We supply equipment to beauty and skin clinics. We need an electric treatment chair that a client sits down in and that then becomes a flat bed at working height.

1. Volume is 1,200 a year. Aim for a works cost under €900 and tooling under €80,000.
2. It serves clients up to 150 kg, sitting or lying. It must not yield or tip, even if the client sits on the raised leg rest. The tip of an arm takes 400 N, and the headrest 300 N on one side.
3. The top of the seat is no higher than 700 mm at its lowest and rises at least 200 mm, in 60 s or less.
4. Powered back: flat to at least 70° up. Powered leg rest: flat to at least 80° down.
5. Flat, it is at least 1,750 mm long, with a seat at least 520 mm wide. By hand, the headrest pulls out 60 mm or more and the foot end 100 mm or more. The client can lie face down.
6. The arms keep their attitude within 5° as the back moves, and fold at least 90° out of the way.
7. The base fits in 1,100 x 620 mm with its cords plugged in, so that the operator can stand close.
8. Supply is 110 to 240 V through a standard C13 cord, at 300 W or less apart from motor starts. Nothing above 30 V in the motors or the handset.
9. A corded handset hangs beside the seat. Movement stops when the key is released. Its cord will get caught: allow a 100 N tug on its hanger.
10. Moving gaps within reach are covered, or stay at least 25 mm open (ISO 13854).
11. People will step on the base: allow a 150 kg person's foot.
12. Everything the client touches wipes clean.
13. Net mass is 90 kg or less, for two fitters to carry.

# The design

**Where the weight goes**

The client is 1,500 N. Lying flat, I put about 900 N of that on the back, 330 mm from its hinge, and 480 N on the leg rest at 270 mm. That gives hinge moments of 300 Nm and 130 Nm, which fall as the sections leave the horizontal.

Tipping shapes the base more than strength does. The leg rest has to hang straight down in front of it, so the base must end behind the leg rest, all but two low toes beneath it. I measure from the seat's centre. The leg hinge is 312 mm ahead, the base cover ends at 276 and the front feet stand at 368. The hanging foot cushion passes about 35 mm in front of the cover.

Feet that straddle the leg rest would reach further forward. But the leg rest is 576 mm wide, and with a 25 mm gap and a 50 mm foot on each side the base grows to 726 mm. The brief allows 620. So the feet stay under it, and I put weight at the far end: the rear cross member is a solid steel bar, 80 x 60 x 396 mm. It weighs 14.9 kg and sits 893 mm behind the front feet, which is worth 131 Nm.

With front feet under the rails, 218 mm ahead, I estimate that the whole chair would hold 350 Nm about them with the back up. A 150 kg client on the end of the leg cushion would need 1,500 x 0.427 = 640 Nm. To cover that I would need another 40 kg in the bar, in a chair that is already too heavy. I stop at one bar. Steel toes, 50 x 12 mm, are welded under the rails instead and carry the front feet 150 mm forward: 1,500 x 0.277 = 416 Nm against about 500. The feet's studs end 43 mm up, 27 mm below the hanging foot cushion. With 1,260 N on each front foot a toe sees 1,260 x 133 / 1,200 = 140 MPa, so it is S355.

The rear feet stand on the same toes, 658 mm back, beside the plugs. If they stood 100 mm further in, a client on the outer end of the flat back would make 490 Nm against about 400 Nm from the chair. Here he makes 1,500 x 0.227 = 340 Nm against about 500. The rails then see about 150 MPa.

The foot section is still too long. Drawn out, its end needs 1,500 x 0.524 = 786 Nm. A leg end about 190 mm shorter would bring that down to 500, with nothing in hand and a flat length of 1,760 mm; whether that will do has to be worked out.

Sideways, the feet are 456 mm apart. A client on the seat's side edge, 62 mm outside them, makes 93 Nm against about 240 Nm from the chair's weight.

**One column, with the motor inside**

A scissor lift would fit the height, but its arms close like shears within reach, so it needs a bellows as well as its pivots. A bought telescopic column stiff enough for this offset load would take too much of €900. I make the guide from two stock box tubes and buy only a plain linear actuator to stand inside them.

I size the column for a client who sits at the very end of the flat back: 1,500 N, 840 mm behind the column, makes 1,260 Nm. The moving tube is 110 x 70 x 4 mm, with a section modulus of about 39,000 mm³, so it sees 32 MPa. It runs on acetal pads at two levels 154 mm apart. Each loaded pad takes 1,260 / 0.154 = 8,200 N, or 4.1 MPa on the flat of the tube. One M8 set screw passes that load into the guide's 5 mm wall, at the top only 22 mm below its open end. The wall's bending isn't shown, and has to be worked out before release. Stock tubes vary, so set screws push each pad in from outside, with 2 mm in hand. At full height the moving tube still covers the lower pads.

The actuator lifts 1,500 N of client and about 600 N of chair. Pad friction adds about 2 x 8,200 x 0.15 = 2,460 N. That makes 4,560 N, so I buy a 6,000 N unit with 230 mm of stroke. At 5 mm/s it takes 46 s. Two extruded aluminium sleeves cover the column and still overlap by 25 mm at the top.

**Two triangles under the seat**

The back and the leg rest each get a 4,000 N actuator with 150 mm of stroke, pinned between the seat frame and a crank on the section. I choose the cranks so that one full stroke gives the whole sweep, 80° and 90°; the limit switches then set flat without adjustment. At flat the back's lever is 110 mm, so the client asks for 300 / 0.110 = 2,700 N. With the back's own weight I estimate 3,300 N. The leg rest's lever is 76 mm, for 1,700 N.

The foot section brings its own trouble. At the lowest lift the leg hinge is 530 mm up and the foot end hangs 460 mm below it, 70 mm off the floor. Pulled out 120 mm, it would be driven into the floor. An inductive sensor sees whether the foot section is home. If it is out, a switch in the leg actuator stops the leg rest 50° down, and the lift's "down" key is blocked beyond that too.

The headrest and foot section slide on pairs of 16 mm rods, each pair held by a hand knob that clamps one of its rods. With the headrest fully out, 300 N over one rod acts 315 mm beyond its bush: 94,500 / 402 = 235 MPa, and C45 yields at 340 or more. A 12 mm rod would see over 550 MPa. A client on the end of the drawn-out foot section puts 750 x 262 / 402 = 490 MPa on each of its rods. That would bend C45, so these two are 42CrMo4, quenched and tempered to yield at 750 MPa or more. The headrest has an oval opening with a padded plug for lying face down.

**Arms that stay level**

Arms fixed to the seat frame would stay level for nothing. But a point 256 mm up the back moves about 210 mm rearward and 250 mm down as the back goes flat, and the client's elbows go with it. So the arms pivot on the back. A lever on each pivot is tied to the seat frame by a link as long as the distance from hinge to pivot. That parallelogram holds the lever's attitude. The arm rests on a stop on the lever and folds up through 180°.

At the arm's tip, 400 N x 442 mm = 177 Nm. The 19 mm square that carries it into the stop sees about 125 MPa in shear, so the spigot is S355, which yields in shear at about 200.

**Power and keys**

An enclosed supply in the base gives 24 V, 200 W. Each of six keys pulls a relay. Two relays reverse each motor, and a master relay feeds them only while a key is held. The C14 inlet and the handset socket sit at the rear of the base.

**Making 1,200 a year**

The frames are sawn box tube and laser-cut plate, MIG welded and powder coated. Threads and bores that must line up are machined after welding. Five large injection tools would overrun the tooling money, so the two base covers, the shroud and the two rear panels are vacuum-formed ABS. That asks for 3 to 4° of draft on the skirts and large radii, and allows no moulded ribs; two steel ribs and six rubber buffers hold up the base deck instead. Only the small handset shells and slide pads are injection moulded. Cushions are routed boards with moulded foam and coated cloth.

I buy the actuators, supply, inlet, sensor, feet, knobs, bushes, column brush, clips and fasteners.

**Putting it together**

The base gets its feet and electrics, and the lift actuator is pinned upright. The column is built and its pads are set on the bench, then it is lowered over the actuator and bolted from below. The base covers follow. The seat, back and leg frames are hinged together with their actuators and shroud, and go onto the column with four M10 screws. Then come the seat cushion, arms, back cushion, headrest, rear panel and links. The handset and mains cord plug in last.

**Against the brief**

- Cost and tooling: not costed; parts and tools have to be quoted before release. Stock tube, laser-cut plate, formed covers and plain actuators serve them.
- 150 kg, strength: missed on the actuators, to be worked out on the column guide's wall, otherwise to be tested. A client at the very end of the flat back, with the back's own weight, puts 1,500 x 0.573 / 0.110 + 600 = 8,400 N on an actuator rated at 4,000 N. Stronger actuators must hold him there, and on the drawn-out foot section at its present length: 1,500 x 0.580 / 0.076 = 11,400 N. Even the end of the raised leg cushion asks for 1,500 x 0.333 / 0.076 = 6,600 N. Their pins, cranks and supply have to be worked out with them.
- Tipping: met on the seat, lying flat, on the outer end of the flat back and on the end of the raised leg cushion. Missed on the foot section, whose end takes about 120 kg when it is home and 95 kg drawn out.
- Arm 400 N and headrest 300 N: to be tested.
- Seat height: met, 612 mm in the middle and 633 over the bolsters. Rise met, 230 mm. The 46 s is to be tested under load.
- Back 80°, leg rest 90°: met, the leg rest only with the foot section home.
- Length 1,950 mm, seat width 580, headrest 80, foot section 120, face opening: met.
- Arms: met. Pin play gives about half a degree, and they fold 180°.
- Base: to be checked. With its toes and the cords plugged in it is about 1,090 x 585 mm. The last 10 mm of length depend on how tightly the handset cord bends behind its plug. That cord's coil lies close along the base cover, and two clips hold the cord behind it. Loose on the floor, it would trip the operator.
- Supply: met with the present actuators. 200 W out takes less than 300 W in at any efficiency above 67%, and there is 24 V beyond the supply.
- Handset: release to stop, met. The 100 N tug is to be tested.
- Moving gaps: missed on the arm links, which run unguarded. Release to stop is the only protection there. They need covers that follow their swing, and these have to be worked out. Missed too between the seat and back cushions: as the back rises, that gap closes from about 55 mm until the bolsters touch, foam on foam. It needs a flap like the knee's. The frame ends keep 27 mm. The arms pass the sides of the cushions with about 35 mm and their brackets with about 27. The shroud ends 27 mm short of the hanging leg panel, and the panel's corners are cut away, or its edge would close to 1 mm on the hinge lugs. The foot section's rods stay about 26 mm from the front base cover at the lowest lift. The shroud clears the lower sleeve by 26 mm, and a soft brush fills that opening, or fingers would reach the actuators above it.
- Foot on the base: to be tested, above all on the sheet between the ribs and the buffers.
- Wiping: to be tested with the clinics' disinfectants; coated cloth closes the cushions' open undersides.
- Mass: missed, an estimated 106 to 113 kg. The rear bar, the toes and the stiff column are the price of stability. The fitters must carry top and base separately; will the buyer accept that?

The model below doesn't have the stronger actuators, the shorter leg end, the link covers or the flap behind the seat yet. They hold up its release, and so do the guide's wall, the quotes and the buyer's answer on the mass.

design.py (build123d, millimetres) builds the pieces and their assembly, and ends with product, the parts list, where each made piece names the folder of its shop programs. Its other words: bodies: what moves as one, the first standing still; joins: how the copies of a body hold; joints: a tree, each at 0 in the pose drawn; after: joints that move first; holds_by: the pair that keeps a setting, or hand, or load; loose: taken away before the rest moves; stops: copies that meet at the end of a range; loops: pins that close a linkage; cables: drawn only; order: each copy with the way it comes from, and how far; show: about six seconds of the product at work; comes_out: pulls right out; slings: cloth or cord fast to two bodies; seat: steadied by a rider; carries: the load of its use; yearly: how many are made in a year; spec: the ratings, loads, sizes and flows of such a product. Part 1 of 3:

FILE: design.py
"""Electric treatment chair: a lifting column, a powered back and leg rest, self-levelling arms and a corded handset."""
import math
from functools import cache

from build123d import *


SIDES = (-1, 1)
UP, DOWN = (0, 0, 1), (0, 0, -1)
FOOTED = (Align.CENTER, Align.CENTER, Align.MIN)

# Stock: plate, tube (wide, high, wall, corner radius), formed ABS, plywood, the arms' beech, cloth
HEAVY, THICK, THIN, WALL, PLY, BEECH, SKIN = 10, 8, 5, 3, 12, 24, 1
TIGHT = 0.08  # how much a plain bearing or a plug is over size
SWELL = 0.06  # a formed wall comes out this much thicker under a screw's head
BASE_RAIL, BASE_TUBE = (60, 30, 2, 4), (60, 30, 3, 5)
SEAT_RAIL, SEAT_TUBE = (40, 30, 2, 4), (40, 30, 3, 5)
RAIL, CRANK_TUBE = (30, 40, 2, 4), (30, 40, 3, 5)
GUIDE, RAM = (140, 100, 5, 10), (110, 70, 4, 8)
WELD_NUT, NUT_COLLAR = (14, 6.5, 8), (10.5, 0.9)  # DIN 929 M8: flats, height, thread; its centring collar
LOCK_M4, LOCK_M8 = (8, 4.3, 0.5), (15, 8.4, 0.8)  # serrated lock washers DIN 6798 A: across, bore, thick
CLEAR, TAP_DRILL, CHIP_ROOM, PILOT = {4: 4.5, 5: 5.5, 6: 6.6, 8: 9, 10: 11}, {4: 3.3, 5: 4.2, 8: 6.8, 10: 8.5}, 4, 3.8

# Base
COLUMN_X, BASE_Z, BASE_Y, BASE_ENDS = -45, 32, 228, (-575, 235)
FOOT_X, FOOT_D, FOOT_H = (-658, 368), 50, 18
BASE_PLATE, TOE = (210, 160), (260, 50, 12)  # the toe: long, wide, thick
BASE_TUBE_X = [COLUMN_X + s * (BASE_PLATE[0] + BASE_TUBE[0]) / 2 for s in SIDES]
REAR_BAR, REAR_BAR_X, BUFFER_X, BAR_BUFFER_Y = (80, 60), -525, (-90, 75), 180
RIB_Y, RIB_ARCH, RIB_FOOT = 65, 80, 45
RIB_TOP = [(-160, 99), (-240, 105), (-400, 119), (-480, 125), (-540, 123), (-590, 113)]
COVER_ENDS, COVER_Y, COVER_Z, COVER_R, COVER_EDGE, COVER_DRAFT = (-622, 276), 268, 33, 48, 12, 3
SEAM_X, SEAM_GAP, CAP_X, CAP_Z, REAR_CAP_Y = -68, 1, (-44, 191), 47, 160
COVER_TAB, TAB_NOSE = (80, 24), 14
# The cover's deck: x, height at the edge, place and height of the hump's crest, height in the middle
DECK = [(-640, 80, 150, 90, 88), (-590, 88, 140, 126, 116), (-510, 88, 135, 144, 126), (-400, 86, 150, 136, 122),
        (-240, 84, 185, 114, 110), (-70, 84, 220, 98, 100), (60, 89, 231, 95, 98), (190, 91, 232, 95, 98), (310, 93, 232, 96, 98)]
TRAY_Y, TRAY_T, TRAY_BEND, TRAY_FRONT, TRAY_FLANGE, EARTH_AT = 196, 1.5, 2, -185, 46, (-590, 40)
PORT_Z, INLET_Y, INLET, INLET_PITCH, JACK_Y, JACK_D, JACK_PITCH = 56, -40, (28, 47), 60, -98, 15, 22.2  # mains inlet and handset socket
NOTCH_Y, NOTCH_TOP, NOTCH_CUTTER, NOTCH_OFF = (-96, -20), 76, 63, 16  # the cutter's path for the rear cover's notch round them
SUPPLY_AT, SUPPLY, SUPPLY_HOLES = (-335, 0), (215, 115, 30), [(sx * 75, sy * 25) for sx in SIDES for sy in SIDES]
RELAY_AT, RELAY_BOARD, RELAY_HOLES, STANDOFF, PCB = (-345, -130), (170, 100), [(-80, -45), (-3, -45), (35, -45), (80, -45), (80, 45), (-3, 45), (-80, 45)], 8, 1.6
POWER_IN, MOTOR_OUT, HANDSET_IN = (-66, 41), [(x, -41) for x in (-22, 16, 54)], (22, 42)  # connectors on the relay board

# Column
SEAT_Z, LIFT_STROKE, LIFT_NOW = 565, 230, 20
SLEEVE, SLEEVE_CHAMFER, SLEEVE_WALL, SLEEVE_STEP, SLEEVE_PLAY = (200, 150), 27, 2.5, 5, 0.5
LOWER_SLEEVE, UPPER_SLEEVE, GUIDE_LENGTH, RAM_LENGTH = 380, 350, 445, 436
COLUMN_BOLTS = [(sx * 80, sy * 30) for sx in SIDES for sy in SIDES]
LIFT_X, LIFT_LUG, LIFT_PIN_Z = -22, (60, 29), 15  # the lift actuator's axis and lugs
RISER_HOLE, RISER_AT, LEAD_HOLE, LEAD_AT = 24, ([(0, 38)], [(s * 28, -35) for s in SIDES]), 12, (20, 13)  # the leads' ways through each sleeve and the guide (y, z)
DUCT, DUCT_LENGTH, DUCT_Y, DUCT_Z, COIL = (20, 20, 1, 2), 375, 30, 90, (5.5, 150)  # the coiled lead in the duct: radius, long
PAD, PAD_PEG, PEG_PITCH, PAD_Z, PAD_SCREW = (76, 40, 3), 8, 36, (269, 423), 20
SCREW_PITCH = 66  # on the ram's wide faces a backer stands on two set screws, which keep the seat from turning
PAD_SET = (GUIDE[0] - RAM[0]) / 2 - GUIDE[2] - THIN - PAD[2]  # how far each set screw holds its backer off the wall; it takes up the tubes' tolerance

# Frames. A section's x runs away from its hinge, and its z = 0 is the underside of its board.
HINGE_X, HINGE_DEPTH, FRAME_Y, TAIL = 312, 15, 200, 16
BACK_ANGLE, BACK_SWEEP, LEG_ANGLE, LEG_SWEEP = 64, 80, 83, 90
SEAT_END, SEAT_PLATE, SEAT_SCREW_X = 253, (200, 260), (-160, 160)  # the rails end a finger's width clear of the swinging frames
SEAT_TUBE_X = (*(COLUMN_X + s * (SEAT_PLATE[0] + SEAT_TUBE[0]) / 2 for s in SIDES), 185)
BACK_END, BACK_CRANK_X, BACK_GUIDE_X, BACK_SCREW_X = 485, 60, (388, 470), (110, 420)
LEG_END, LEG_CRANK_X, LEG_GUIDE_X, LEG_SCREW_X = 315, 50, (218, 300), (110, 260)
HINGE_D, HINGE_HOLE, HINGE_EYE, HINGE_BUSH, EYE_LENGTH, EYE_CHAMFER = 12, 12.3, 20, 14, 37, 0.4
LUG_R, LUG_LAP, PIN_D, PIN_HOLE, PIN_R, RAIL_CAP = 14, 40, 10, 10.3, 14, 1.5
SIGNAL = 67  # of the leg actuator's stroke: with the foot section out, the leg rest stops here, 50 degrees down and 90 off the floor
STROKE, CLOSED, BACK_RUN, LEG_RUN, DRIVE_Y, DRIVE_DROP, FORK = 150, 325, 380, 400, 112, 82, 26  # back and leg actuators
ROD_D, ROD_Y, HEAD_DEPTH, SLIDE_BUSH, SLIDE_FLANGE, SLIDE_TUBE, SLIDE_END = 16, 130, 17, 18, 1, 22, 18
SLIDE_LENGTH = LEG_GUIDE_X[1] - LEG_GUIDE_X[0] + 2 * SLIDE_END
FOOT_DEPTH = RAIL[1] - HEAD_DEPTH
HEAD_TRAVEL, FOOT_TRAVEL, HEAD_SCREW_X, FOOT_SCREW_X = 80, 120, (670, 720), (376, 416)
SENSOR_X, SENSOR_TAB_Y, SENSOR, SENSOR_GAP = 81, 105, (8, 40), 0.8  # it sees the far foot rod's tail when that is home
SENSOR_LEAD, LEAD_CLIP, LEAD_CLIP_X, LEAD_CLIP_Y, LEAD_LOOP = 3.5, (12, 10, 8), 22, -70, 85  # its lead crosses the knee in a slack loop between two clips
TAB_X, TAB_Y, LEDGE = (-180, 126), 270, 24  # the shroud's fixings

# Arms
ARM_X, ARM_DEPTH, ARM_TILT, ARM_Y, ARM_UNDER, ARM_SCREW_X = 256, 20, 5, 378, 26, (-14, 86)
SPIGOT_D, SPIGOT_COLLAR, SPIGOT_PILOT, SQUARE, SOCKET_EYE, SOCKET_BUSH, SOCKET_LENGTH = 25, 28, (16, 4), 19, 32, 28, 36
BRACKET_X, BRACKET_Y, BRACKET_T, BRACKET_EAR, BRACKET_BEND, BRACKET_R = (-32, 104), (318, 398), 6, 53, 11.4, 10
LEVER, LEVER_ANGLE, LEVER_HUB, DOG_HUB, DOG_R, DOG_T, STOP, FOLD, PLAY = 88, 231, 24, 20.5, 31, 15, 22, 180, 0.5

# Cushion panels: rows (x, from y, to y), heights at both ends, how far the top is drawn in (start, end, from y, to y), corner, lean of the start
BELT, WRAP = 12, 15
PANELS = {
    "seat": [([(-280, -235, 235), (290, -235, 235)], (66, 68), (50, 24, 40, 40), 25, 0.5),
             ([(-283, 150, 290), (293, 150, 290)], (88, 88), (85, 28, 88, 40), 28, 0.5)],
    "back": [([(28, -235, 235), (280, -220, 220), (440, -190, 190), (573, -135, 135)], (78, 76), (32, 22, 40, 40), 25, 0.82),
             ([(25, 142, 288), (250, 134, 292), (400, 112, 292), (505, 84, 284), (570, 104, 238), (614, 156, 196)], (112, 98), (60, 40, 88, 46), 15, 0.9)],
    "leg": [([(15, -230, 230), (330, -230, 230)], (78, 78), (55, 20, 40, 40), 25, 0),
            ([(12, 152, 288), (333, 152, 288)], (96, 100), (65, 28, 84, 40), 28, 0)],
    "foot": [([(337, -230, 230), (457, -230, 230)], (100, 100), (18, 18, 40, 40), 25, 0),
             ([(333.3, 152, 288), (460, 152, 288)], (116, 116), (22, 34, 84, 42), 32, 0)],
    "head": [([(573.2, -62, 62), (602, -130, 130), (655, -212, 212), (755, -178, 178), (838, -105, 105), (866, -36, 36)], (104, 76), (30, 36, 60, 60), 14, 0)],
    "plug": [([(630, -18, 18), (655, -52, 52), (723, -68, 68), (791, -52, 52), (816, -18, 18)], (81, 62), (18, 18, 18, 18), 11, 0)],
    "arm": [([(-62, -52, 52), (442, -52, 52)], (74, 74), (20, 20, 22, 22), 26, 0)],
}
FULLNESS = dict.fromkeys(PANELS, 2.6) | {"plug": 3.6, "arm": 3.6, "foot": 3}
# Boards: corners of one half (x, y), and their radius
BOARDS = {"seat": ([(-262, 274), (275, 274)], 26), "back": ([(45, 272), (420, 268), (536, 225)], 26), "leg": ([(30, 272), (315, 272)], 26),
          "foot": ([(351, 271), (442, 271)], 28), "head": ([(596, 80), (664, 184), (770, 144), (847, 50)], 30), "arm": ([(-43, 37), (425, 37)], 22)}
FACE_HOLE, PLUG_Z = (723, 184, 122), 24  # in the head board: x, long, wide; the plug's seat
BACKED, PLUG_BACKING = ("head", "foot", "arm", "plug"), ([(653, 35), (793, 35)], 34)  # the cushions that no panel closes
NUT_HOLE, ZIP_X, ZIP_Z = 7.5, (100, 275), 28
FLAP_Y, FLAP_BEND, FLAP = 264, 10, [(293.5, 8), (297, 31), (334, 10), (340, -23.6)]  # the knee flap's fold

# Formed covers under the cushions. Side outlines are (x, z, radius).
SHROUD_ENDS, SHROUD_DRAFT = (-283, 257), 4
BRUSH_GAP, BRUSH_LAP, BRUSH_T = 26, 10, 2  # the brush between the shroud and the column
SHROUD_BAND = [(-350, -38, 12), (-310, -38, 30), (-262, -98, 60), (-222, -122, 12), (-213, -LEDGE, 10), (240, -LEDGE, 10), (256, -35, 12), (320, -29, 12)]
SHROUD_CHEEK = [(-160, 20), (-76, -70, 50), (92, -92, 24), (118, 20)]
SHROUD_BELLY = [(-335, -15, 14), (-236, -146, 110), (-80, -188, 500), (24, -202, 22), (56, -170, 30), (196, -134, 26), (310, -12, 14)]
BAND_Y, BAND_EDGE, BELLY_Y, BELLY_EDGE, CHEEK_RISE, CHEEK_SLOPE, SHROUD_BLEND = 289, 6, 255, 12, 5, 20, 5
BACK_PANEL, LEG_PANEL = [(24, 286), (250, 288), (400, 285), (490, 268), (548, 235)], [(14, 286), (329, 286)]  # x, half width
PANEL_LIP, BACK_SLOPE, LEG_SLOPE = 12, 30, 10
PANEL_SCREW_X = {"back": (140, 450), "leg": (140, 285)}

# Handset: x across, y up, z out of its face; the shells part at z = 0
HAND_HALF = [(31.5, 60, 7), (28, 5, 120), (31, -32, 50), (20, -65, 5)]  # x, y, radius
HAND_TOP, HAND_FRONT, HAND_BACK, HAND_WALL, HAND_DRAFT, HAND_TURN = 66, 9, 12, 2, 2, 20
KEYS, KEY_D = [(s * 14.5, y) for s in SIDES for y in (20, 4.5, -11)], 13
LAMPS, OVERLAY = [(s * 14.5, 39) for s in SIDES], 0.5
BOSSES, BOSS_D = [(s * 18, y) for s in SIDES for y in (50, -32)], 7
HAND_BOARD, HAND_BOARD_Y, HAND_BOARD_Z, HAND_PLUG, CORD_HOLE = (48, 100), 5, -1.4, (0, -38), 10
LOOP, SLOT, SLOT_TOP = (42, 77, 3), (28, 7), 72.5
HOOK_W, HOOK_T, HOOK_REACH, HOOK_DROP, HOOK_GAP, HOOK_LIP = 26, 2, 28, 11, 7, 4


def polar(r, degrees):
    return r * math.cos(math.radians(degrees)), r * math.sin(math.radians(degrees))


def mix(a, b, f):
    return a + (b - a) * f


def linkage(run, sweep, start):
    """The crank pin on a section, such that an actuator pinned at run from the hinge turns it through sweep in one stroke."""
    span, (c, s) = math.hypot(run, DRIVE_DROP), polar(1, sweep / 2)
    swing = STROKE * (CLOSED + STROKE / 2)
    spare = span**2 - CLOSED**2 - swing
    half = 2 * (span * c) ** 2 - spare
    crank = math.sqrt(half - math.sqrt(half**2 - spare**2 - (swing * c / s) ** 2))
    middle = math.atan2(DRIVE_DROP, run) + math.atan2(swing / s, (spare + crank**2) / c)
    x, z = polar(crank, 180 + math.degrees(middle) + start * sweep / 2)
    return x, z - HINGE_DEPTH


BACK_TIP, LEG_TIP = linkage(BACK_RUN, BACK_SWEEP, -1), linkage(LEG_RUN, LEG_SWEEP, 1)
LINK = math.hypot(ARM_X, ARM_DEPTH - HINGE_DEPTH)
INSIDE_Y, LUG_Y = FRAME_Y - SEAT_RAIL[0] / 2, (SEAT_RAIL[0] + THIN) / 2
LEVER_Y, DOG_Y, LINK_Y = INSIDE_Y - THICK / 2, INSIDE_Y - THICK - PLAY - DOG_T / 2, INSIDE_Y + PLAY + THIN / 2
SPIGOT_Y = DOG_Y - DOG_T / 2 + PLAY
SPIGOT_STEPS = (DOG_Y + DOG_T / 2 - SPIGOT_Y, FRAME_Y + SEAT_RAIL[0] / 2 - SPIGOT_Y, BRACKET_Y[0] - SPIGOT_Y)  # ends of square, journal and collar
PLATE_Z, FRAME_Z = BASE_Z + THICK, SEAT_Z - SEAT_RAIL[1]
LIFT_CLOSED = FRAME_Z - LIFT_NOW - PLATE_Z
HEAD_STOP_X, FOOT_STOP_X = (guide[0] - SLIDE_END - SLIDE_FLANGE - travel - 4.25 for guide, travel in ((BACK_GUIDE_X, HEAD_TRAVEL), (LEG_GUIDE_X, FOOT_TRAVEL)))
HEAD_ROD, FOOT_ROD = (HEAD_STOP_X - 7, HEAD_SCREW_X[1] + 12), (FOOT_STOP_X - 7, FOOT_SCREW_X[1] + 12)
NUTS = {name: [(x, s * y) for x in xs for s in SIDES] for name, xs, y in (("seat", SEAT_SCREW_X, FRAME_Y), ("back", BACK_SCREW_X, FRAME_Y),
        ("leg", LEG_SCREW_X, FRAME_Y), ("head", HEAD_SCREW_X, ROD_Y), ("foot", FOOT_SCREW_X, ROD_Y))} | {"arm": [(x, 0) for x in ARM_SCREW_X]}


def skirt(z):
    """How far the inside of the base cover lies within its rim at height z."""
    return WALL + (z - COVER_Z) * math.tan(math.radians(COVER_DRAFT))


# Holes that are drilled in a jig: (mouth, direction, diameter, depth, then "tap", "blind" for a blind thread, or "ream")
def across(section, x, z, d, *kind):
    return (x, -section[0] / 2, z), (0, 1, 0), d, section[0], *kind


def fixings(section, xs, panel=()):
    """The cushion's screws bear on the upper wall, and are reached through the lower; the panel's screws go into the lower."""
    _, high, wall, _ = section
    return [*(hole for x in xs for hole in (((x, 0, 0), DOWN, CLEAR[6], wall + 1), ((x, 0, -high), UP, 12, wall + 1))), *(((x, 0, -high), UP, PILOT, wall + 1) for x in panel)]


PAD_FACES = [Plane(origin=(x * GUIDE[0] / 2, y * GUIDE[1] / 2, z), x_dir=(y, -x, 0), z_dir=(-x, -y, 0)) for z in PAD_Z for x, y in ((1, 0), (0, 1), (-1, 0), (0, -1))]
SET_SCREWS = [Plane(face.location * Pos(s * SCREW_PITCH / 2, 0)) for face in PAD_FACES for s in (SIDES if face.z_dir.Y else [0])]
EAR_Y = BRACKET_Y[0] - ARM_Y + BRACKET_T / 2
HOLES = {
    "base rail": [*(((x, s * BASE_RAIL[0] / 2, CAP_Z - BASE_Z - BASE_RAIL[1]), (0, -s, 0), PILOT, BASE_RAIL[2] + 1) for x in CAP_X for s in SIDES)],
    "guide": [*((face.from_local_coords((s * PEG_PITCH / 2, 0)), face.z_dir, PAD_PEG, GUIDE[2] + 1) for face in PAD_FACES for s in SIDES),
              *((face.origin, face.z_dir, NUT_COLLAR[0], GUIDE[2] + 1) for face in SET_SCREWS), ((-GUIDE[0] / 2, *LEAD_AT), (1, 0, 0), LEAD_HOLE, GUIDE[2] + 1)],
    "seat rail": fixings(SEAT_RAIL, SEAT_SCREW_X),
    "back rail": [across(RAIL, 0, -HINGE_DEPTH, HINGE_EYE), across(RAIL, ARM_X, -ARM_DEPTH, SOCKET_EYE), *fixings(RAIL, BACK_SCREW_X, PANEL_SCREW_X["back"])],
    "leg rail": [across(RAIL, 0, -HINGE_DEPTH, HINGE_EYE), *fixings(RAIL, LEG_SCREW_X, PANEL_SCREW_X["leg"])],
    "guide tube": [hole for s in SIDES for hole in (((s * ROD_Y, 0, 0), DOWN, NUT_COLLAR[0], RAIL[1]), across(RAIL, s * ROD_Y, -HEAD_DEPTH, SLIDE_TUBE))],
    "slide tube": [((SLIDE_TUBE / 2, 0, SLIDE_END), (-1, 0, 0), CLEAR[8], 6), ((0, 0, 0), UP, SLIDE_BUSH, SLIDE_LENGTH, "ream")],
    "arm bracket": [((s * sum(BRACKET_X) / 2, EAR_Y - BRACKET_T / 2, ARM_UNDER + SKIN), (0, 1, 0), SPIGOT_PILOT[0], BRACKET_T) for s in SIDES],
    **{name: [((0, 0, long / 2), DOWN, d, long, "ream")] for name, d, long in (("hinge eye", HINGE_BUSH, EYE_LENGTH), ("socket eye", SOCKET_BUSH, SOCKET_LENGTH))},
    "head rod": [((HEAD_STOP_X, 0, -ROD_D / 2), UP, 5, ROD_D, "tap"), *(((x, 0, ROD_D / 2), DOWN, CLEAR[6], ROD_D) for x in HEAD_SCREW_X)],
    "foot rod": [((FOOT_STOP_X, 0, -ROD_D / 2), UP, 5, ROD_D, "tap"), *(((x, 0, ROD_D / 2), DOWN, CLEAR[6], ROD_D) for x in FOOT_SCREW_X)],
    "shroud tab": [((0, TAB_Y, THIN / 2), DOWN, 5, THIN, "tap")],
    "front cover": [((x, s * COVER_Y, CAP_Z), (0, -s, 0), CLEAR[5], 2 * WALL) for x in CAP_X for s in SIDES],
    "rear cover": [((COVER_ENDS[0], s * REAR_CAP_Y, CAP_Z), (1, 0, 0), CLEAR[5], 2 * WALL) for s in SIDES],
    "shroud": [((x, s * TAB_Y, -LEDGE), UP, CLEAR[5], WALL + 1) for x in TAB_X for s in SIDES],
    **{f"{name} panel": [((x, s * FRAME_Y, -RAIL[1] - WALL), UP, CLEAR[5], WALL + 1) for x in xs for s in SIDES] for name, xs in PANEL_SCREW_X.items()},
}
for name, inset, z, risers in zip(("lower", "upper"), (0, SLEEVE_STEP), (HEAVY / 2, -HEAVY / 2), RISER_AT):
    HOLES[name + " sleeve"] = [*(((0, s * (SLEEVE[1] / 2 - inset), z), (0, -s, 0), CLEAR[4], SLEEVE_WALL + 1) for s in SIDES),
                               *(((inset - SLEEVE[0] / 2, *at), (1, 0, 0), RISER_HOLE, SLEEVE_WALL + 1) for at in risers)]
    HOLES[name + " plate"] = [*(((x, y, HEAVY / 2), DOWN, 10, HEAVY, "tap") for x, y in COLUMN_BOLTS),
                              *(((0, s * (SLEEVE[1] / 2 - inset - SLEEVE_WALL - SLEEVE_PLAY), 0), (0, -s, 0), 4, 9, "blind") for s in SIDES)]

# Windows that are routed in the formed covers and the back's board, seen from above: (from x, to x, y, width)
WINDOWS = {
    "back panel": [(0, 100, -DRIVE_Y, 24), *((0, 60, s * (INSIDE_Y - 3), 20) for s in SIDES), *((ARM_X - 75, ARM_X + 75, s * (DOG_Y + LEVER_Y) / 2, 32) for s in SIDES),
                   *((ARM_X - 16, ARM_X + 16, s * 270, 60) for s in SIDES), (BACK_GUIDE_X[0] - 12, BACK_GUIDE_X[0] + 12, ROD_Y, 24)],
    "back board": [(ARM_X - 34, ARM_X + 34, s * (DOG_Y + THICK / 2), 30) for s in SIDES],
    "leg panel": [(0, 105, -DRIVE_Y, 24), *((-10, 42, s * 209, 194) for s in SIDES), (LEG_GUIDE_X[0] - 12, LEG_GUIDE_X[0] + 12, ROD_Y, 24)],
    "shroud": [(-300, -205, DRIVE_Y, 44), (160, 300, -DRIVE_Y, 50), *((x - 12, x + 12, y, 24) for x, y in NUTS["seat"])],
}
WINDOW_R = 9


def drilled(part, name):
    with BuildPart() as piece:
        add(part)
        for mouth, way, d, depth, *kind in HOLES[name]:
            with Locations(Plane(origin=mouth, z_dir=way)):
                Cylinder(d / 2, depth, align=FOOTED, mode=Mode.SUBTRACT)
                if "blind" in kind:
                    Cylinder(TAP_DRILL[d] / 2, depth + CHIP_ROOM, align=FOOTED, mode=Mode.SUBTRACT)
    return piece.part


def routed(part, cutout):
    with BuildPart() as piece:
        add(part)
        extrude(cutout, amount=300, both=True, mode=Mode.SUBTRACT)
    return piece.part

def windows(name):
    with BuildSketch() as cutout:
        for x0, x1, y, width in WINDOWS[name]:
            with Locations(((x0 + x1) / 2, y)):
                RectangleRounded(x1 - x0, width, WINDOW_R)
    return cutout.sketch


def rounded(corners, inset=0):
    """A polygon of (x, y) or (x, y, radius) corners."""
    with BuildSketch() as shape:
        Polygon(*(c[:2] for c in corners), align=None)
        for x, y, r in (c for c in corners if len(c) > 2):
            fillet(shape.vertices().sort_by_distance((x, y, 0))[0], r)
        if inset:
            offset(amount=-inset, kind=Kind.INTERSECTION)
    face = shape.face()
    return face if face.normal_at().Z > 0 else -face


def belted(*circles):
    """The outline of a belt round circles (x, y, radius), given anticlockwise."""
    pairs = list(zip(circles, circles[1:] + circles[:1]))
    ways = [math.degrees(math.atan2(b[1] - a[1], b[0] - a[0]) - math.acos((a[2] - b[2]) / math.dist(a[:2], b[:2]))) for a, b in pairs]
    with BuildSketch() as shape:
        with BuildLine():
            for (a, b), way, before in zip(pairs, ways, ways[-1:] + ways):
                CenterArc(a[:2], a[2], before, (way - before) % 360)
                Line(*(Vector(c[:2]) + polar(c[2], way) for c in (a, b)))
        make_face()
    return shape.sketch


def plate(outline, thickness, holes=(), cutout=None):
    """A flat piece about z = 0, with holes (x, y, diameter)."""
    with BuildPart() as piece:
        with BuildSketch():
            add(outline)
            for x, y, d in holes:
                with Locations((x, y)):
                    Circle(d / 2, mode=Mode.SUBTRACT)
            if cutout:
                add(cutout, mode=Mode.SUBTRACT)
        extrude(amount=thickness / 2, both=True)
    return piece.part


def tube(section, x0, x1):
    """A box tube along x, with its top at z = 0."""
    wide, high, wall, r = section
    with BuildPart() as piece:
        with BuildSketch(Plane.YZ.offset(x0)), Locations((0, -high / 2)):
            RectangleRounded(wide, high, r)
            RectangleRounded(wide - 2 * wall, high - 2 * wall, r - wall, mode=Mode.SUBTRACT)
        extrude(amount=x1 - x0)
    return piece.part


def post(section, length):
    """A box tube that stands on z = 0."""
    wide, high, wall, r = section
    with BuildPart() as piece:
        with BuildSketch():
            RectangleRounded(wide, high, r)
            RectangleRounded(wide - 2 * wall, high - 2 * wall, r - wall, mode=Mode.SUBTRACT)
        extrude(amount=length)
    return piece.part


def turned(*profile):
    """A profile of (radius, z), revolved about z."""
    with BuildPart() as piece:
        with BuildSketch(Plane.XZ):
            Polygon(*profile, align=None)
        revolve(axis=Axis.Z)
    return piece.part


def ring(outer, bore, length):
    return turned((bore / 2, 0), (outer / 2, 0), (outer / 2, length), (bore / 2, length))


def strip(path, thickness, bend):
    """The side view of a bent strip, from the corners of its middle line."""
    with BuildSketch() as side:
        with BuildLine():
            FilletPolyline(*path, radius=bend + thickness / 2)
        trace(line_width=thickness)
    return side.sketch


# ---- Base

def make_base_rail():
    return drilled(tube(BASE_RAIL, *BASE_ENDS), "base rail")


BASE_INSIDE, RAIL_TOP, BAR_TOP = BASE_Y - BASE_RAIL[0] / 2, BASE_Z + BASE_RAIL[1], BASE_Z + REAR_BAR[1]


def make_base_tube():
    return tube(BASE_TUBE, -BASE_INSIDE, BASE_INSIDE)


def make_rear_bar():
    with BuildPart() as bar:
        with BuildSketch(Plane.YZ):
            Rectangle(*REAR_BAR, align=(Align.CENTER, Align.MIN))
        extrude(amount=BASE_INSIDE, both=True)
    return bar.part


def make_deck_rib():
    """It bridges the electrics from the rear bar to the base tube, and takes a foot on the cover."""
    front, rear, bar = RIB_TOP[0][0], RIB_TOP[-1][0], REAR_BAR_X + REAR_BAR[0] / 2
    under = [(rear, BAR_TOP), (bar, BAR_TOP), (front - RIB_FOOT, RIB_ARCH, 5), (front - RIB_FOOT, RAIL_TOP), (front, RAIL_TOP)]
    return plate(rounded(under + [(x, z, 8) for x, z in RIB_TOP]), THIN)


def make_base_toe():
    """Welded under a rail's end, it carries a foot beyond the base cover. Its hole is tapped."""
    long, wide, thick = TOE
    return plate(Pos((FOOT_D - long) / 2, 0) * RectangleRounded(long, wide, 8), thick, [(0, 0, 10)])


def make_base_plate():
    return plate(RectangleRounded(*BASE_PLATE, 3), THICK, [(x, y, CLEAR[10]) for x, y in COLUMN_BOLTS])


def make_lift_lug():
    length, high = LIFT_LUG
    return plate(rounded([(-length / 2, 0), (length / 2, 0), (length / 2, high, 10), (-length / 2, high, 10)]), THICK, [(0, LIFT_PIN_Z, PIN_HOLE)])


TRAY_PATH = [(TRAY_FRONT, BASE_Z - TRAY_T / 2), *((COVER_ENDS[0] + skirt(z) + TRAY_T / 2, z) for z in (BASE_Z - TRAY_T / 2, BASE_Z + TRAY_FLANGE))]
STANDOFFS = [(RELAY_AT[0] + x, RELAY_AT[1] + y) for x, y in RELAY_HOLES]
SUPPLY_SCREWS = [(SUPPLY_AT[0] + x, SUPPLY_AT[1] + y) for x, y in SUPPLY_HOLES]
TRAY_HOLES = [*((x, y, 4.2) for x, y in STANDOFFS), *((x, y, CLEAR[4]) for x, y in SUPPLY_SCREWS), (*EARTH_AT, 4)]
PORT_SCREW_Y = [y + s * pitch / 2 for y, pitch in ((INLET_Y, INLET_PITCH), (JACK_Y, JACK_PITCH)) for s in SIDES]
FLANGE_HOLES = [(JACK_Y, PORT_Z, JACK_D + 0.3), *((y, PORT_Z, 2.3) for y in PORT_SCREW_Y), *((s * REAR_CAP_Y, CAP_Z, PILOT) for s in SIDES)]
INLET_HOLE = [size + 0.5 for size in INLET]


def on_flange(y, z, inward=0):
    """A place on the tray's flange, with z pointing into the base."""
    return Pos(COVER_ENDS[0] + skirt(z), y, z) * Rot(0, 90 + COVER_DRAFT, 0) * Pos(0, 0, inward)


def make_control_tray():
    with BuildPart() as tray:
        with BuildSketch(Plane.XZ):
            add(strip(TRAY_PATH, TRAY_T, TRAY_BEND))
        extrude(amount=TRAY_Y, both=True)
        for place, d in [*((Pos(x, y, BASE_Z), d) for x, y, d in TRAY_HOLES), *((on_flange(y, z), d) for y, z, d in FLANGE_HOLES)]:
            with Locations(place):
                Cylinder(d / 2, 4 * TRAY_T, mode=Mode.SUBTRACT)
        with BuildSketch(Plane(on_flange(INLET_Y, PORT_Z))):
            RectangleRounded(*INLET_HOLE, 1)
        extrude(amount=2 * TRAY_T, both=True, mode=Mode.SUBTRACT)
    return tray.part


def circuit_board(size, middle, screws):
    with BuildPart() as board:
        with BuildSketch(), Locations(middle):
            RectangleRounded(*size, 3)
        extrude(amount=PCB)
        with Locations(*screws):
            Hole(1.6)
    return board.part


def make_relay_board():
    return circuit_board(RELAY_BOARD, (0, 0), RELAY_HOLES)


def octagon(inset, corner=2):
    """The column's section, with its chamfered corners."""
    x, y, c = SLEEVE[0] / 2 - inset, SLEEVE[1] / 2 - inset, SLEEVE_CHAMFER - inset * (2 - math.sqrt(2))
    quarter = [(x, y - c), (x - c, y)]
    half = quarter + [(-u, v) for u, v in quarter[::-1]]
    return rounded([(u, v, corner) for u, v in half + [(-u, -v) for u, v in half]])


def column_opening(gap=2):
    return Pos(COLUMN_X, 0) * octagon(-gap, WINDOW_R)


@cache
def base_body(inset):
    """Both base covers as one solid: a drafted skirt under a deck with two humps."""
    x0, x1 = COVER_ENDS
    sections = []
    for x, edge, crest_y, crest, middle in DECK:
        slope = (crest - edge) / (COVER_Y - crest_y)
        half = [(COVER_Y + 20, edge - 20 * slope), (COVER_Y - 10, edge + 10 * slope), (crest_y + 12, crest - 12 * slope), (crest_y, crest),
                (crest_y - 12, mix(crest, middle, 0.15)), (crest_y - 60, mix(crest, middle, 0.7)), (35, middle)]
        x -= inset * (x - (x0 + x1) / 2) / (x1 - x0) * 0.7
        points = [(x, y, z - inset) for y, z in half + [(-y, z) for y, z in half[::-1]]]
        top = Edge.make_bspline(points, [0, 0, 0, *range(len(points) - 2), *[len(points) - 3] * 3], 3)
        sections.append(Wire([top, *Wire.make_polygon([points[-1], (x, points[-1][1], 0), (x, points[0][1], 0), points[0]], close=False).edges()]))
    with BuildPart() as body:
        with BuildSketch(Plane.XY.offset(COVER_Z)), Locations(((x0 + x1) / 2, 0)):
            RectangleRounded(x1 - x0 - 2 * inset, 2 * (COVER_Y - inset), COVER_R - inset)
        extrude(amount=150, taper=COVER_DRAFT)
        add(Solid.make_loft(sections), mode=Mode.INTERSECT)
        fillet(body.faces().sort_by(Axis.Z)[-1].edges(), COVER_EDGE - inset)
    return body.part


def base_cover(way):
    with BuildPart() as cover:
        add(base_body(0))
        add(base_body(WALL), mode=Mode.SUBTRACT)
        split(bisect_by=Plane(origin=(SEAM_X + way * SEAM_GAP / 2, 0, 0), z_dir=(way, 0, 0)))
    return routed(cover.part, column_opening())


def make_front_cover():
    return drilled(base_cover(1), "front cover")


def make_rear_cover():
    with BuildPart() as cover:
        add(base_cover(-1))
        with BuildSketch(), Locations((COVER_ENDS[0] - NOTCH_OFF, sum(NOTCH_Y) / 2)):
            SlotCenterToCenter(NOTCH_Y[1] - NOTCH_Y[0], NOTCH_CUTTER, rotation=90)
        extrude(amount=NOTCH_TOP, mode=Mode.SUBTRACT)
    return drilled(cover.part, "rear cover")


def make_cover_tab():
    """Cemented inside a skirt, it packs out a side screw. The rear cover's two reach across the seam, so those screws hold both covers."""
    return plate(Pos(TAB_NOSE - COVER_TAB[0] / 2, 0) * RectangleRounded(*COVER_TAB, 4), THIN, [(0, 0, 7)])


# ---- Column

def make_flange():
    return drilled(plate(octagon(SLEEVE_WALL + SLEEVE_PLAY), HEAVY, cutout=RectangleRounded(114, 64, 8)), "lower plate")


def make_top_plate():
    return drilled(plate(octagon(SLEEVE_STEP + SLEEVE_WALL + SLEEVE_PLAY), HEAVY, [(LIFT_X, 0, FORK + 4)]), "upper plate")


def make_column_guide():
    return drilled(post(GUIDE, GUIDE_LENGTH), "guide")


def make_ram():
    return post(RAM, RAM_LENGTH)


def make_slide_pad():
    """Its back lies on the backer at z = 0, and its pegs go through that into the guide's wall."""
    wide, high, thick = PAD
    with BuildPart() as pad:
        with BuildSketch():
            RectangleRounded(wide, high, 4)
        extrude(amount=thick, taper=1)
        chamfer(pad.edges().group_by(Axis.Z)[-1], 1.5)
        with BuildSketch(), GridLocations(PEG_PITCH, 0, 2, 1):
            Circle(PAD_PEG / 2 - 0.15)
            Circle(PAD_PEG / 2 - 2, mode=Mode.SUBTRACT)
        extrude(amount=-THIN - PAD_SET - GUIDE[2], taper=0.5)
        chamfer(pad.edges().group_by(Axis.Z)[0].group_by(SortBy.RADIUS)[-1], 0.5)
    return pad.part


def make_pad_backer():
    """It is stiffer than the ram's wall, and spreads the set screws' force over the pad."""
    return plate(RectangleRounded(*PAD[:2], 4), THIN, [(s * PEG_PITCH / 2, 0, PAD_PEG) for s in SIDES])


def sleeve(inset, length):
    with BuildPart() as piece:
        with BuildSketch():
            add(octagon(inset))
            add(octagon(inset + SLEEVE_WALL), mode=Mode.SUBTRACT)
        extrude(amount=length)
    return piece.part


def make_lower_sleeve():
    return drilled(sleeve(0, LOWER_SLEEVE), "lower sleeve")


def make_upper_sleeve():
    return drilled(sleeve(SLEEVE_STEP, -UPPER_SLEEVE), "upper sleeve")


# ---- Seat frame and shroud

def make_seat_rail():
    return drilled(tube(SEAT_RAIL, -SEAT_END, SEAT_END), "seat rail")


def make_seat_tube():
    return tube(SEAT_TUBE, -INSIDE_Y, INSIDE_Y)


def make_seat_plate():
    return plate(RectangleRounded(*SEAT_PLATE, 3), THICK, [(x, y, CLEAR[10]) for x, y in COLUMN_BOLTS], RectangleRounded(126, 70, 8))


LUG_ROOT = SEAT_END - LUG_LAP - HINGE_X


def make_hinge_lug():
    return plate(belted((0, 0, LUG_R), (LUG_ROOT + 3, 8, 3), (LUG_ROOT + 3, -8, 3)), THIN, [(0, 0, HINGE_HOLE)])


def make_link_lug():
    """The back's inner hinge lug, with a tail that anchors the arm's link."""
    tail = polar(LEVER, LEVER_ANGLE)
    return plate(belted((0, 0, LUG_R), (*tail, PIN_R), (-LUG_ROOT - 3, -8, 3), (-LUG_ROOT - 3, 8, 3)), THIN, [(0, 0, HINGE_HOLE), (*tail, PIN_HOLE)])


def make_drive_lug():
    rise = DRIVE_DROP + HINGE_DEPTH - SEAT_RAIL[1]
    with BuildSketch() as outline:
        add(belted((0, 0, PIN_R), (30, rise + 5, 2), (-30, rise + 5, 2)))
        split(bisect_by=Plane.XZ.offset(-rise))
    return plate(outline.sketch, THICK, [(0, 0, PIN_HOLE)])


def make_shroud_tab():
    y0, y1 = FRAME_Y + SEAT_RAIL[0] / 2, TAB_Y + 9
    return drilled(plate(rounded([(-12, y0), (12, y0), (12, y1, 6), (-12, y1, 6)]), THIN), "shroud tab")


@cache
def shroud_body(inset):
    """The belly, the raised cheek, and the band with its rear post, each drafted and rounded."""
    band = lobe(SHROUD_BAND, BAND_Y - inset, BAND_EDGE - inset, inset)
    with BuildPart() as body:
        add(lobe(SHROUD_BELLY, BELLY_Y - inset, BELLY_EDGE - inset, inset))
        with BuildSketch(Plane(origin=(0, inset - BELLY_Y, 0), x_dir=(1, 0, 0), z_dir=(0, *polar(1, 180 + SHROUD_DRAFT)))):
            add(rounded(SHROUD_CHEEK, inset * math.tan(math.radians(CHEEK_SLOPE / 2))))
        mirror(extrude(amount=CHEEK_RISE, taper=90 - CHEEK_SLOPE), Plane.XZ)
        belly = body.part
        add(band)
        fillet(new_edges(belly, band, combined=body.part), SHROUD_BLEND + inset)
    return body.part


def lobe(outline, half, edge, inset):
    with BuildPart() as body:
        with BuildSketch(Plane.XZ):
            add(rounded([(outline[0][0], 30), *outline, (outline[-1][0], 30)], inset))
        extrude(amount=half + 10, both=True)
        with BuildSketch(Plane.YZ):
            Polygon(*((s * (half + z * math.tan(math.radians(SHROUD_DRAFT))), z) for s, z in ((1, -250), (1, 50), (-1, 50), (-1, -250))), align=None)
        extrude(amount=400, both=True, mode=Mode.INTERSECT)
        flanks = body.faces().sort_by(Axis.Y)
        fillet([e for e in flanks[0].edges() + flanks[-1].edges() if e.center().Z < 25], edge)
    return body.part


def make_shroud():
    with BuildPart() as shroud:
        add(shroud_body(0))
        add(shroud_body(WALL), mode=Mode.SUBTRACT)
        with Locations((SHROUD_ENDS[0], 0, 0)):
            Box(SHROUD_ENDS[1] - SHROUD_ENDS[0], 700, 300, align=(Align.MIN, Align.CENTER, Align.MAX), mode=Mode.INTERSECT)
    return drilled(routed(shroud.part, windows("shroud") + column_opening(BRUSH_GAP)), "shroud")


def make_column_brush():
    """It lies on the shroud's inside, round the opening, and its soft bristles reach to the lower sleeve."""
    with BuildPart() as brush:
        with BuildSketch():
            add(column_opening(BRUSH_GAP + BRUSH_LAP))
            add(column_opening(1), mode=Mode.SUBTRACT)
        extrude(amount=-300)
        add(shroud_body(WALL), mode=Mode.INTERSECT)
        add(Pos(0, 0, BRUSH_T) * shroud_body(WALL), mode=Mode.SUBTRACT)
    return brush.part


# ---- Back and leg frames

def make_back_rail():
    return drilled(tube(RAIL, -TAIL, BACK_END), "back rail")


def make_leg_rail():
    return drilled(tube(RAIL, -TAIL, LEG_END), "leg rail")


def make_rail_cap():
    wide, high, wall, r = RAIL
    return plate(RectangleRounded(high - wall, wide - wall, r - wall / 2), RAIL_CAP)


BETWEEN_RAILS = FRAME_Y - RAIL[0] / 2


def make_crank_tube():
    return tube(CRANK_TUBE, -BETWEEN_RAILS, BETWEEN_RAILS)


def make_guide_tube():
    return drilled(tube(RAIL, -BETWEEN_RAILS, BETWEEN_RAILS), "guide tube")


def make_slide_tube():
    """It is welded through both guide tubes, and has a bush in each end; the knob's stud passes through its wall."""
    return drilled(ring(SLIDE_TUBE, SLIDE_BUSH - 1, SLIDE_LENGTH), "slide tube")


def make_sensor_tab():
    x0, x1 = LEG_CRANK_X + CRANK_TUBE[0] / 2 - SENSOR_X, 12
    return plate(rounded([(x0, -12), (x1, -12, 6), (x1, 12, 6), (x0, 12)]), THIN, [(0, 0, 8.5)])


def crank(x, tip):
    """It straddles the crank tube at x, with a heel on the side away from its pin."""
    wide, high = CRANK_TUBE[:2]
    cheek, side = wide / 2 + 8, 1 if tip[0] < x else -1
    corners = [(*tip, PIN_R), (x + side * wide / 2, -high - 4, 12)][::side]
    return plate(belted((x + cheek, -12, 4), (x - cheek, -12, 4), *corners), THICK, [(*tip, PIN_HOLE)], Pos(x, 0) * Rectangle(wide, 2 * high))


def make_back_crank():
    return crank(BACK_CRANK_X, BACK_TIP)


def make_leg_crank():
    return crank(LEG_CRANK_X, LEG_TIP)


def eye(outer, bore, length):
    with BuildPart() as piece:
        Cylinder(outer / 2, length)
        Hole(bore / 2)
        chamfer(piece.edges().filter_by(GeomType.CIRCLE).group_by(SortBy.RADIUS)[0], EYE_CHAMFER)
    return piece.part


def make_hinge_eye():
    return eye(HINGE_EYE, HINGE_BUSH, EYE_LENGTH)


def make_socket_eye():
    return eye(SOCKET_EYE, SOCKET_BUSH, SOCKET_LENGTH)


def rod(x0, x1):
    with BuildPart() as piece:
        with BuildSketch(Plane.YZ.offset(x0)):
            Circle(ROD_D / 2)
        extrude(amount=x1 - x0)
    return piece.part


def make_head_rod():
    return drilled(rod(*HEAD_ROD), "head rod")


def make_foot_rod():
    return drilled(rod(*FOOT_ROD), "foot rod")

@cache
def panel_body(name, inset):
    """A rear panel as a solid: a lip along the cushion's edge, then a slope down to a floor that lies on the frame."""
    rows, slope = {"back panel": (BACK_PANEL, BACK_SLOPE), "leg panel": (LEG_PANEL, LEG_SLOPE)}[name]
    rows = [(rows[0][0] - 10, rows[0][1]), *rows[1:-1], tuple(b + (b - a) * 10 / (rows[-1][0] - rows[-2][0]) for a, b in zip(*rows[-2:]))]
    with BuildPart() as body:
        for k, (x, half) in enumerate(rows):
            before, after = rows[max(k - 1, 0)], rows[min(k + 1, len(rows) - 1)]
            half -= inset * (math.dist(before, after) / (after[0] - before[0]) - 1)  # the wall stays even where the panel narrows
            side = [(half + 1, 15), (half - 1, -PANEL_LIP, 8), (half - slope, -RAIL[1] - WALL, 12)]
            with BuildSketch(Plane.YZ.offset(x)):
                add(rounded(side + [(-y, *rest) for y, *rest in side[::-1]], inset))
        loft()
    return body.part


def rear_panel(name, rows):
    with BuildPart() as panel:
        add(panel_body(name, 0))
        add(panel_body(name, WALL), mode=Mode.SUBTRACT)
        with Locations((rows[0][0], 0, 0)):
            Box(rows[-1][0] - rows[0][0], 700, 100, align=(Align.MIN, Align.CENTER, Align.MAX), mode=Mode.INTERSECT)
    return drilled(routed(panel.part, windows(name)), name)


def make_back_panel():
    return rear_panel("back panel", BACK_PANEL)


def make_leg_panel():
    return rear_panel("leg panel", LEG_PANEL)


# ---- Arm mechanism

BRACKET_PATH = [(BRACKET_Y[1] - ARM_Y, -BRACKET_T / 2), (EAR_Y, -BRACKET_T / 2), (EAR_Y, BRACKET_EAR - BRACKET_T)]


def make_arm_bracket():
    """Its foot lies under the arm, with z = 0 between them. The spigot is welded into the ear's rear hole; the other hole pins it in the welding jig."""
    middle = sum(BRACKET_X) / 2
    with BuildPart() as bracket:
        with BuildSketch(Plane.YZ):
            add(strip(BRACKET_PATH, BRACKET_T, BRACKET_BEND))
        extrude(amount=(BRACKET_X[1] - BRACKET_X[0]) / 2, both=True)
        fillet(bracket.edges().filter_by(Axis.Y).group_by(Axis.Z)[-1] + bracket.edges().filter_by(Axis.Z).group_by(Axis.Y)[-1], BRACKET_R)
        with Locations(*((x - middle, 0) for x in ARM_SCREW_X)):
            Hole(CLEAR[6] / 2)
    return drilled(bracket.part, "arm bracket")


SPIGOT_JOURNAL, SPIGOT_SQUARE, SPIGOT_END, SPIGOT_TAP = SPIGOT_D - 0.1, SQUARE - 0.08, SPIGOT_PILOT[0] - 0.1, 18

def make_spigot():
    square, journal, end = SPIGOT_STEPS
    with BuildPart() as spigot:
        add(turned((0, 0), (SPIGOT_JOURNAL / 2 - 0.5, 0), (SPIGOT_JOURNAL / 2, 0.5), (SPIGOT_JOURNAL / 2, journal), (SPIGOT_COLLAR / 2, journal), (SPIGOT_COLLAR / 2, end),
                   (SPIGOT_END / 2, end), (SPIGOT_END / 2, end + SPIGOT_PILOT[1]), (0, end + SPIGOT_PILOT[1])))
        with BuildSketch():
            Circle(SPIGOT_D)
            Rectangle(SPIGOT_SQUARE, SPIGOT_SQUARE, mode=Mode.SUBTRACT)
        extrude(amount=square, mode=Mode.SUBTRACT)
        Cylinder(4, SPIGOT_TAP, align=FOOTED, mode=Mode.SUBTRACT)
        Cylinder(TAP_DRILL[8] / 2, SPIGOT_TAP + CHIP_ROOM, align=FOOTED, mode=Mode.SUBTRACT)
    return spigot.part


STOP_AT, STOP_SUNK = DOG_HUB + 1 + STOP / 2, THICK - 2


def make_lever():
    """The link holds it at one attitude, whatever the back's angle."""
    return plate(belted((0, 0, LEVER_HUB), (LEVER, 0, PIN_R)), THICK, [(0, 0, SPIGOT_JOURNAL + 0.3), (LEVER, 0, PIN_HOLE)], Pos(STOP_AT, 0) * RectangleRounded(STOP + 0.2, STOP + 0.2, 0.5))


def make_stop_block():
    """It stands in the lever's square hole, and is plug welded from behind."""
    return plate(RectangleRounded(STOP, STOP, 1), DOG_T + STOP_SUNK)


def make_dog():
    """One shoulder lies on the lever's stop block; half a turn on, the other meets the block's far side."""
    with BuildSketch() as outline:
        Circle(DOG_R)
        split(bisect_by=Plane.XZ.offset(-STOP / 2), keep=Keep.BOTTOM)
        Circle(DOG_HUB)
        fillet(outline.vertices().filter_by_position(Axis.Y, STOP / 2 - 1, STOP / 2 + 1), 1)
    return plate(outline.sketch, DOG_T, cutout=RectangleRounded(SQUARE, SQUARE, 1.5))


def make_link():
    return plate(Pos(LINK / 2, 0) * SlotCenterToCenter(LINK, 24), THIN, [(x, 0, PIN_HOLE) for x in (0, LINK)])


# ---- Upholstery: each cushion is a board, a foam and a cover

def contour(rows, corner, insets, heights):
    """A smooth closed curve round the rows, drawn in by insets, at one height at its start and another at its end."""
    x0, x1 = rows[0][0], rows[-1][0]
    first, last = ([mix(p, q, corner / abs(b[0] - a[0])) for p, q in zip(a, b)] for a, b in (rows[:2], rows[:-3:-1]))
    rows = [rows[0], first, *rows[1:-1], last, rows[-1]]
    f0, f1 = (corner / (row[2] - row[1]) for row in (rows[0], rows[-1]))
    net = [(rows[0], f0), *((row, 0) for row in rows), (rows[-1], f1), (rows[-1], 1 - f1), *((row, 1) for row in rows[::-1]), (rows[0], 1 - f0)]
    points = []
    for (x, y0, y1), f in net:
        x = mix(x0 + insets[0], x1 - insets[1], (x - x0) / (x1 - x0))
        narrow = min(1, 0.87 * (y1 - y0) / insets[4])
        points.append((x, mix(y0 + insets[2] * narrow, y1 - insets[3] * narrow, f), mix(*heights, (x - x0) / (x1 - x0))))
    return Wire([Edge.make_bspline(points, range(len(points) + 1), 3, periodic=True)])


def girth(rows, heights, runs, corner, lean, fullness, inset, angle):
    """The line round a stuffed panel, from its belt line at angle 0 to its crown at 90."""
    out, up = polar(sum(v**fullness for v in polar(1, angle)) ** (-1 / fullness), angle)
    insets = [mix(run, inset, out) for run in runs]
    insets[0] += lean * (heights[0] - BELT) * up**1.3
    return contour(rows, corner, [*insets, runs[2] + runs[3]], [mix(BELT, h - inset, up) for h in heights])


def pillow(rows, heights, runs, corner, lean, fullness, inset):
    """One stuffed panel: tucked in below its belt line, full above it."""
    tucks = [polar(BELT - inset, a) for a in (80, 60, 40, 20)]
    below = [contour(rows, corner, [BELT - tuck] * 4 + [runs[2] + runs[3]], [BELT - 1.05 * drop] * 2) for tuck, drop in tucks]
    above = [girth(rows, heights, runs, corner, lean, fullness, inset, a) for a in (0, 3, 7, 12, 19, 27, 36, 45, 54, 63, 72, 82)]
    return Solid.make_loft(below + above).split(Plane.XY.offset(inset))


def face_hole(inset):
    """The plug's outline, rounded over at both faces of the headrest, and drawn in below to a seat for the plug."""
    rows, heights, _, corner, _ = PANELS["plug"][0]
    seat = [(-5, -6), (-8.5, 3), (-10, BELT), (-8, 20), (-4, 26), (-1, 33), (0, 42)]  # flare, height
    mouth = [(0, 0.2), (0, 0.4), (0.3, 0.58), (1.2, 0.74), (3.5, 0.89), (9, 1.04)]  # flare, share of the height that is left
    layers = [(flare, [z, z]) for flare, z in seat] + [(flare, [mix(seat[-1][1], PLUG_Z + h, up) for h in heights]) for flare, up in mouth]
    return Solid.make_loft([contour(rows, corner, [-flare - inset] * 4 + [1], z) for flare, z in layers])


@cache
def padding(name, inset):
    with BuildPart() as pad:
        for k, panel in enumerate(PANELS[name]):
            body = pillow(*panel, FULLNESS[name], inset)
            add([body, body.mirror(Plane.XZ)] if k else body)
        if name == "head":
            add(face_hole(inset), mode=Mode.SUBTRACT)
    return pad.part


def corners_of(name):
    """Of a cushion's board, and of its backing."""
    corners, r = BOARDS.get(name, PLUG_BACKING)
    return [(x, -y, r) for x, y in corners] + [(x, y, r) for x, y in corners[::-1]]


def board_outline(name, inset=0):
    with BuildSketch() as outline:
        add(rounded(corners_of(name), inset))
        if name == "head":
            with Locations((FACE_HOLE[0], 0)):
                SlotOverall(FACE_HOLE[1] + inset / 2, FACE_HOLE[2] + inset / 2, mode=Mode.SUBTRACT)
    return outline.sketch


def bare(name):
    """The part of a cushion's underside that its cover leaves open."""
    if name in BOARDS:
        return board_outline(name, WRAP)
    with BuildSketch() as opening, Locations((FACE_HOLE[0], 0)):
        SlotOverall(120, 50)
    return opening.sketch


def board_thickness(name):
    return BEECH if name == "arm" else PLY


def make_board(name):
    with BuildPart() as board:
        extrude(bare(name), amount=SKIN)
        with BuildSketch(Plane.XY.offset(SKIN)):
            add(board_outline(name))
        extrude(amount=board_thickness(name) - SKIN)
        with Locations(*NUTS[name]):
            Hole(NUT_HOLE / 2)
        if name + " board" in WINDOWS:
            extrude(windows(name + " board"), amount=PLY, mode=Mode.SUBTRACT)
    return board.part


def make_foam(name):
    with BuildPart() as foam:
        add(padding(name, SKIN))
        if name in BOARDS:
            extrude(board_outline(name), amount=board_thickness(name), mode=Mode.SUBTRACT)
    return foam.part


def make_cover(name):
    with BuildPart() as cover:
        add(padding(name, 0))
        add(padding(name, SKIN), mode=Mode.SUBTRACT)
        extrude(bare(name), amount=2 * SKIN, both=True, mode=Mode.SUBTRACT)
    return cover.part


def make_backing(name):
    """The same cloth, laid over the cover's edge; it closes the underside so that it can be wiped."""
    return plate(board_outline(name), SKIN, [(x, y, NUT_HOLE) for x, y in NUTS.get(name, [])])


def make_knee_flap():
    with BuildPart() as flap:
        with BuildSketch(Plane.XZ):
            add(strip(FLAP, SKIN, FLAP_BEND))
        extrude(amount=FLAP_Y, both=True)
    return flap.part


# ---- Handset

def hand_outline(inset=0):
    return rounded([*HAND_HALF[::-1], (0, HAND_TOP, 100), *((-x, y, r) for x, y, r in HAND_HALF)], inset)


def hand_body(depth, inset):
    """A shell as a solid, from the parting to depth."""
    with BuildPart() as body:
        extrude(hand_outline(inset), amount=abs(depth) - inset, dir=(0, 0, math.copysign(1, depth)), taper=HAND_DRAFT)
        fillet(body.faces().sort_by(Axis.Z)[-1 if depth > 0 else 0].edges(), (1.5 if depth > 0 else 4) - inset * 0.5)
    return body.part


HAND_BOARD_TOP, HAND_END = HAND_BOARD_Z + PCB, HAND_HALF[-1][1]


def cord_way():
    with BuildPart() as way:
        with BuildSketch(Plane.XZ.offset(-HAND_END)):
            Circle(CORD_HOLE / 2)
        extrude(amount=2 * HAND_WALL, both=True)
    return way.part


def make_handset_front():
    with BuildPart() as shell:
        add(hand_body(HAND_FRONT, 0))
        add(hand_body(HAND_FRONT, HAND_WALL), mode=Mode.SUBTRACT)
        with BuildSketch(Plane.XY.offset(HAND_BOARD_TOP)), Locations(*BOSSES):
            Circle(BOSS_D / 2 - 0.5)
            Circle(1.15, mode=Mode.SUBTRACT)
        extrude(amount=HAND_FRONT - HAND_WALL - HAND_BOARD_TOP, taper=-1)
        with BuildSketch(Plane.XY.offset(HAND_FRONT)):
            add(hand_outline(2.8))
        extrude(amount=-OVERLAY, mode=Mode.SUBTRACT)
        with Locations(*KEYS):
            Hole(KEY_D / 2 + 0.3)
        with Locations(*LAMPS):
            Hole(1.5)
        add(cord_way(), mode=Mode.SUBTRACT)
    return shell.part


SCREW_SEAT = HAND_BOARD_Z - HAND_WALL


def screw_wells():
    with BuildPart() as wells:
        with BuildSketch(Plane.XY.offset(SCREW_SEAT)), Locations(*BOSSES):
            Circle(3)
        extrude(amount=-HAND_BACK, taper=-1)
    return wells.part
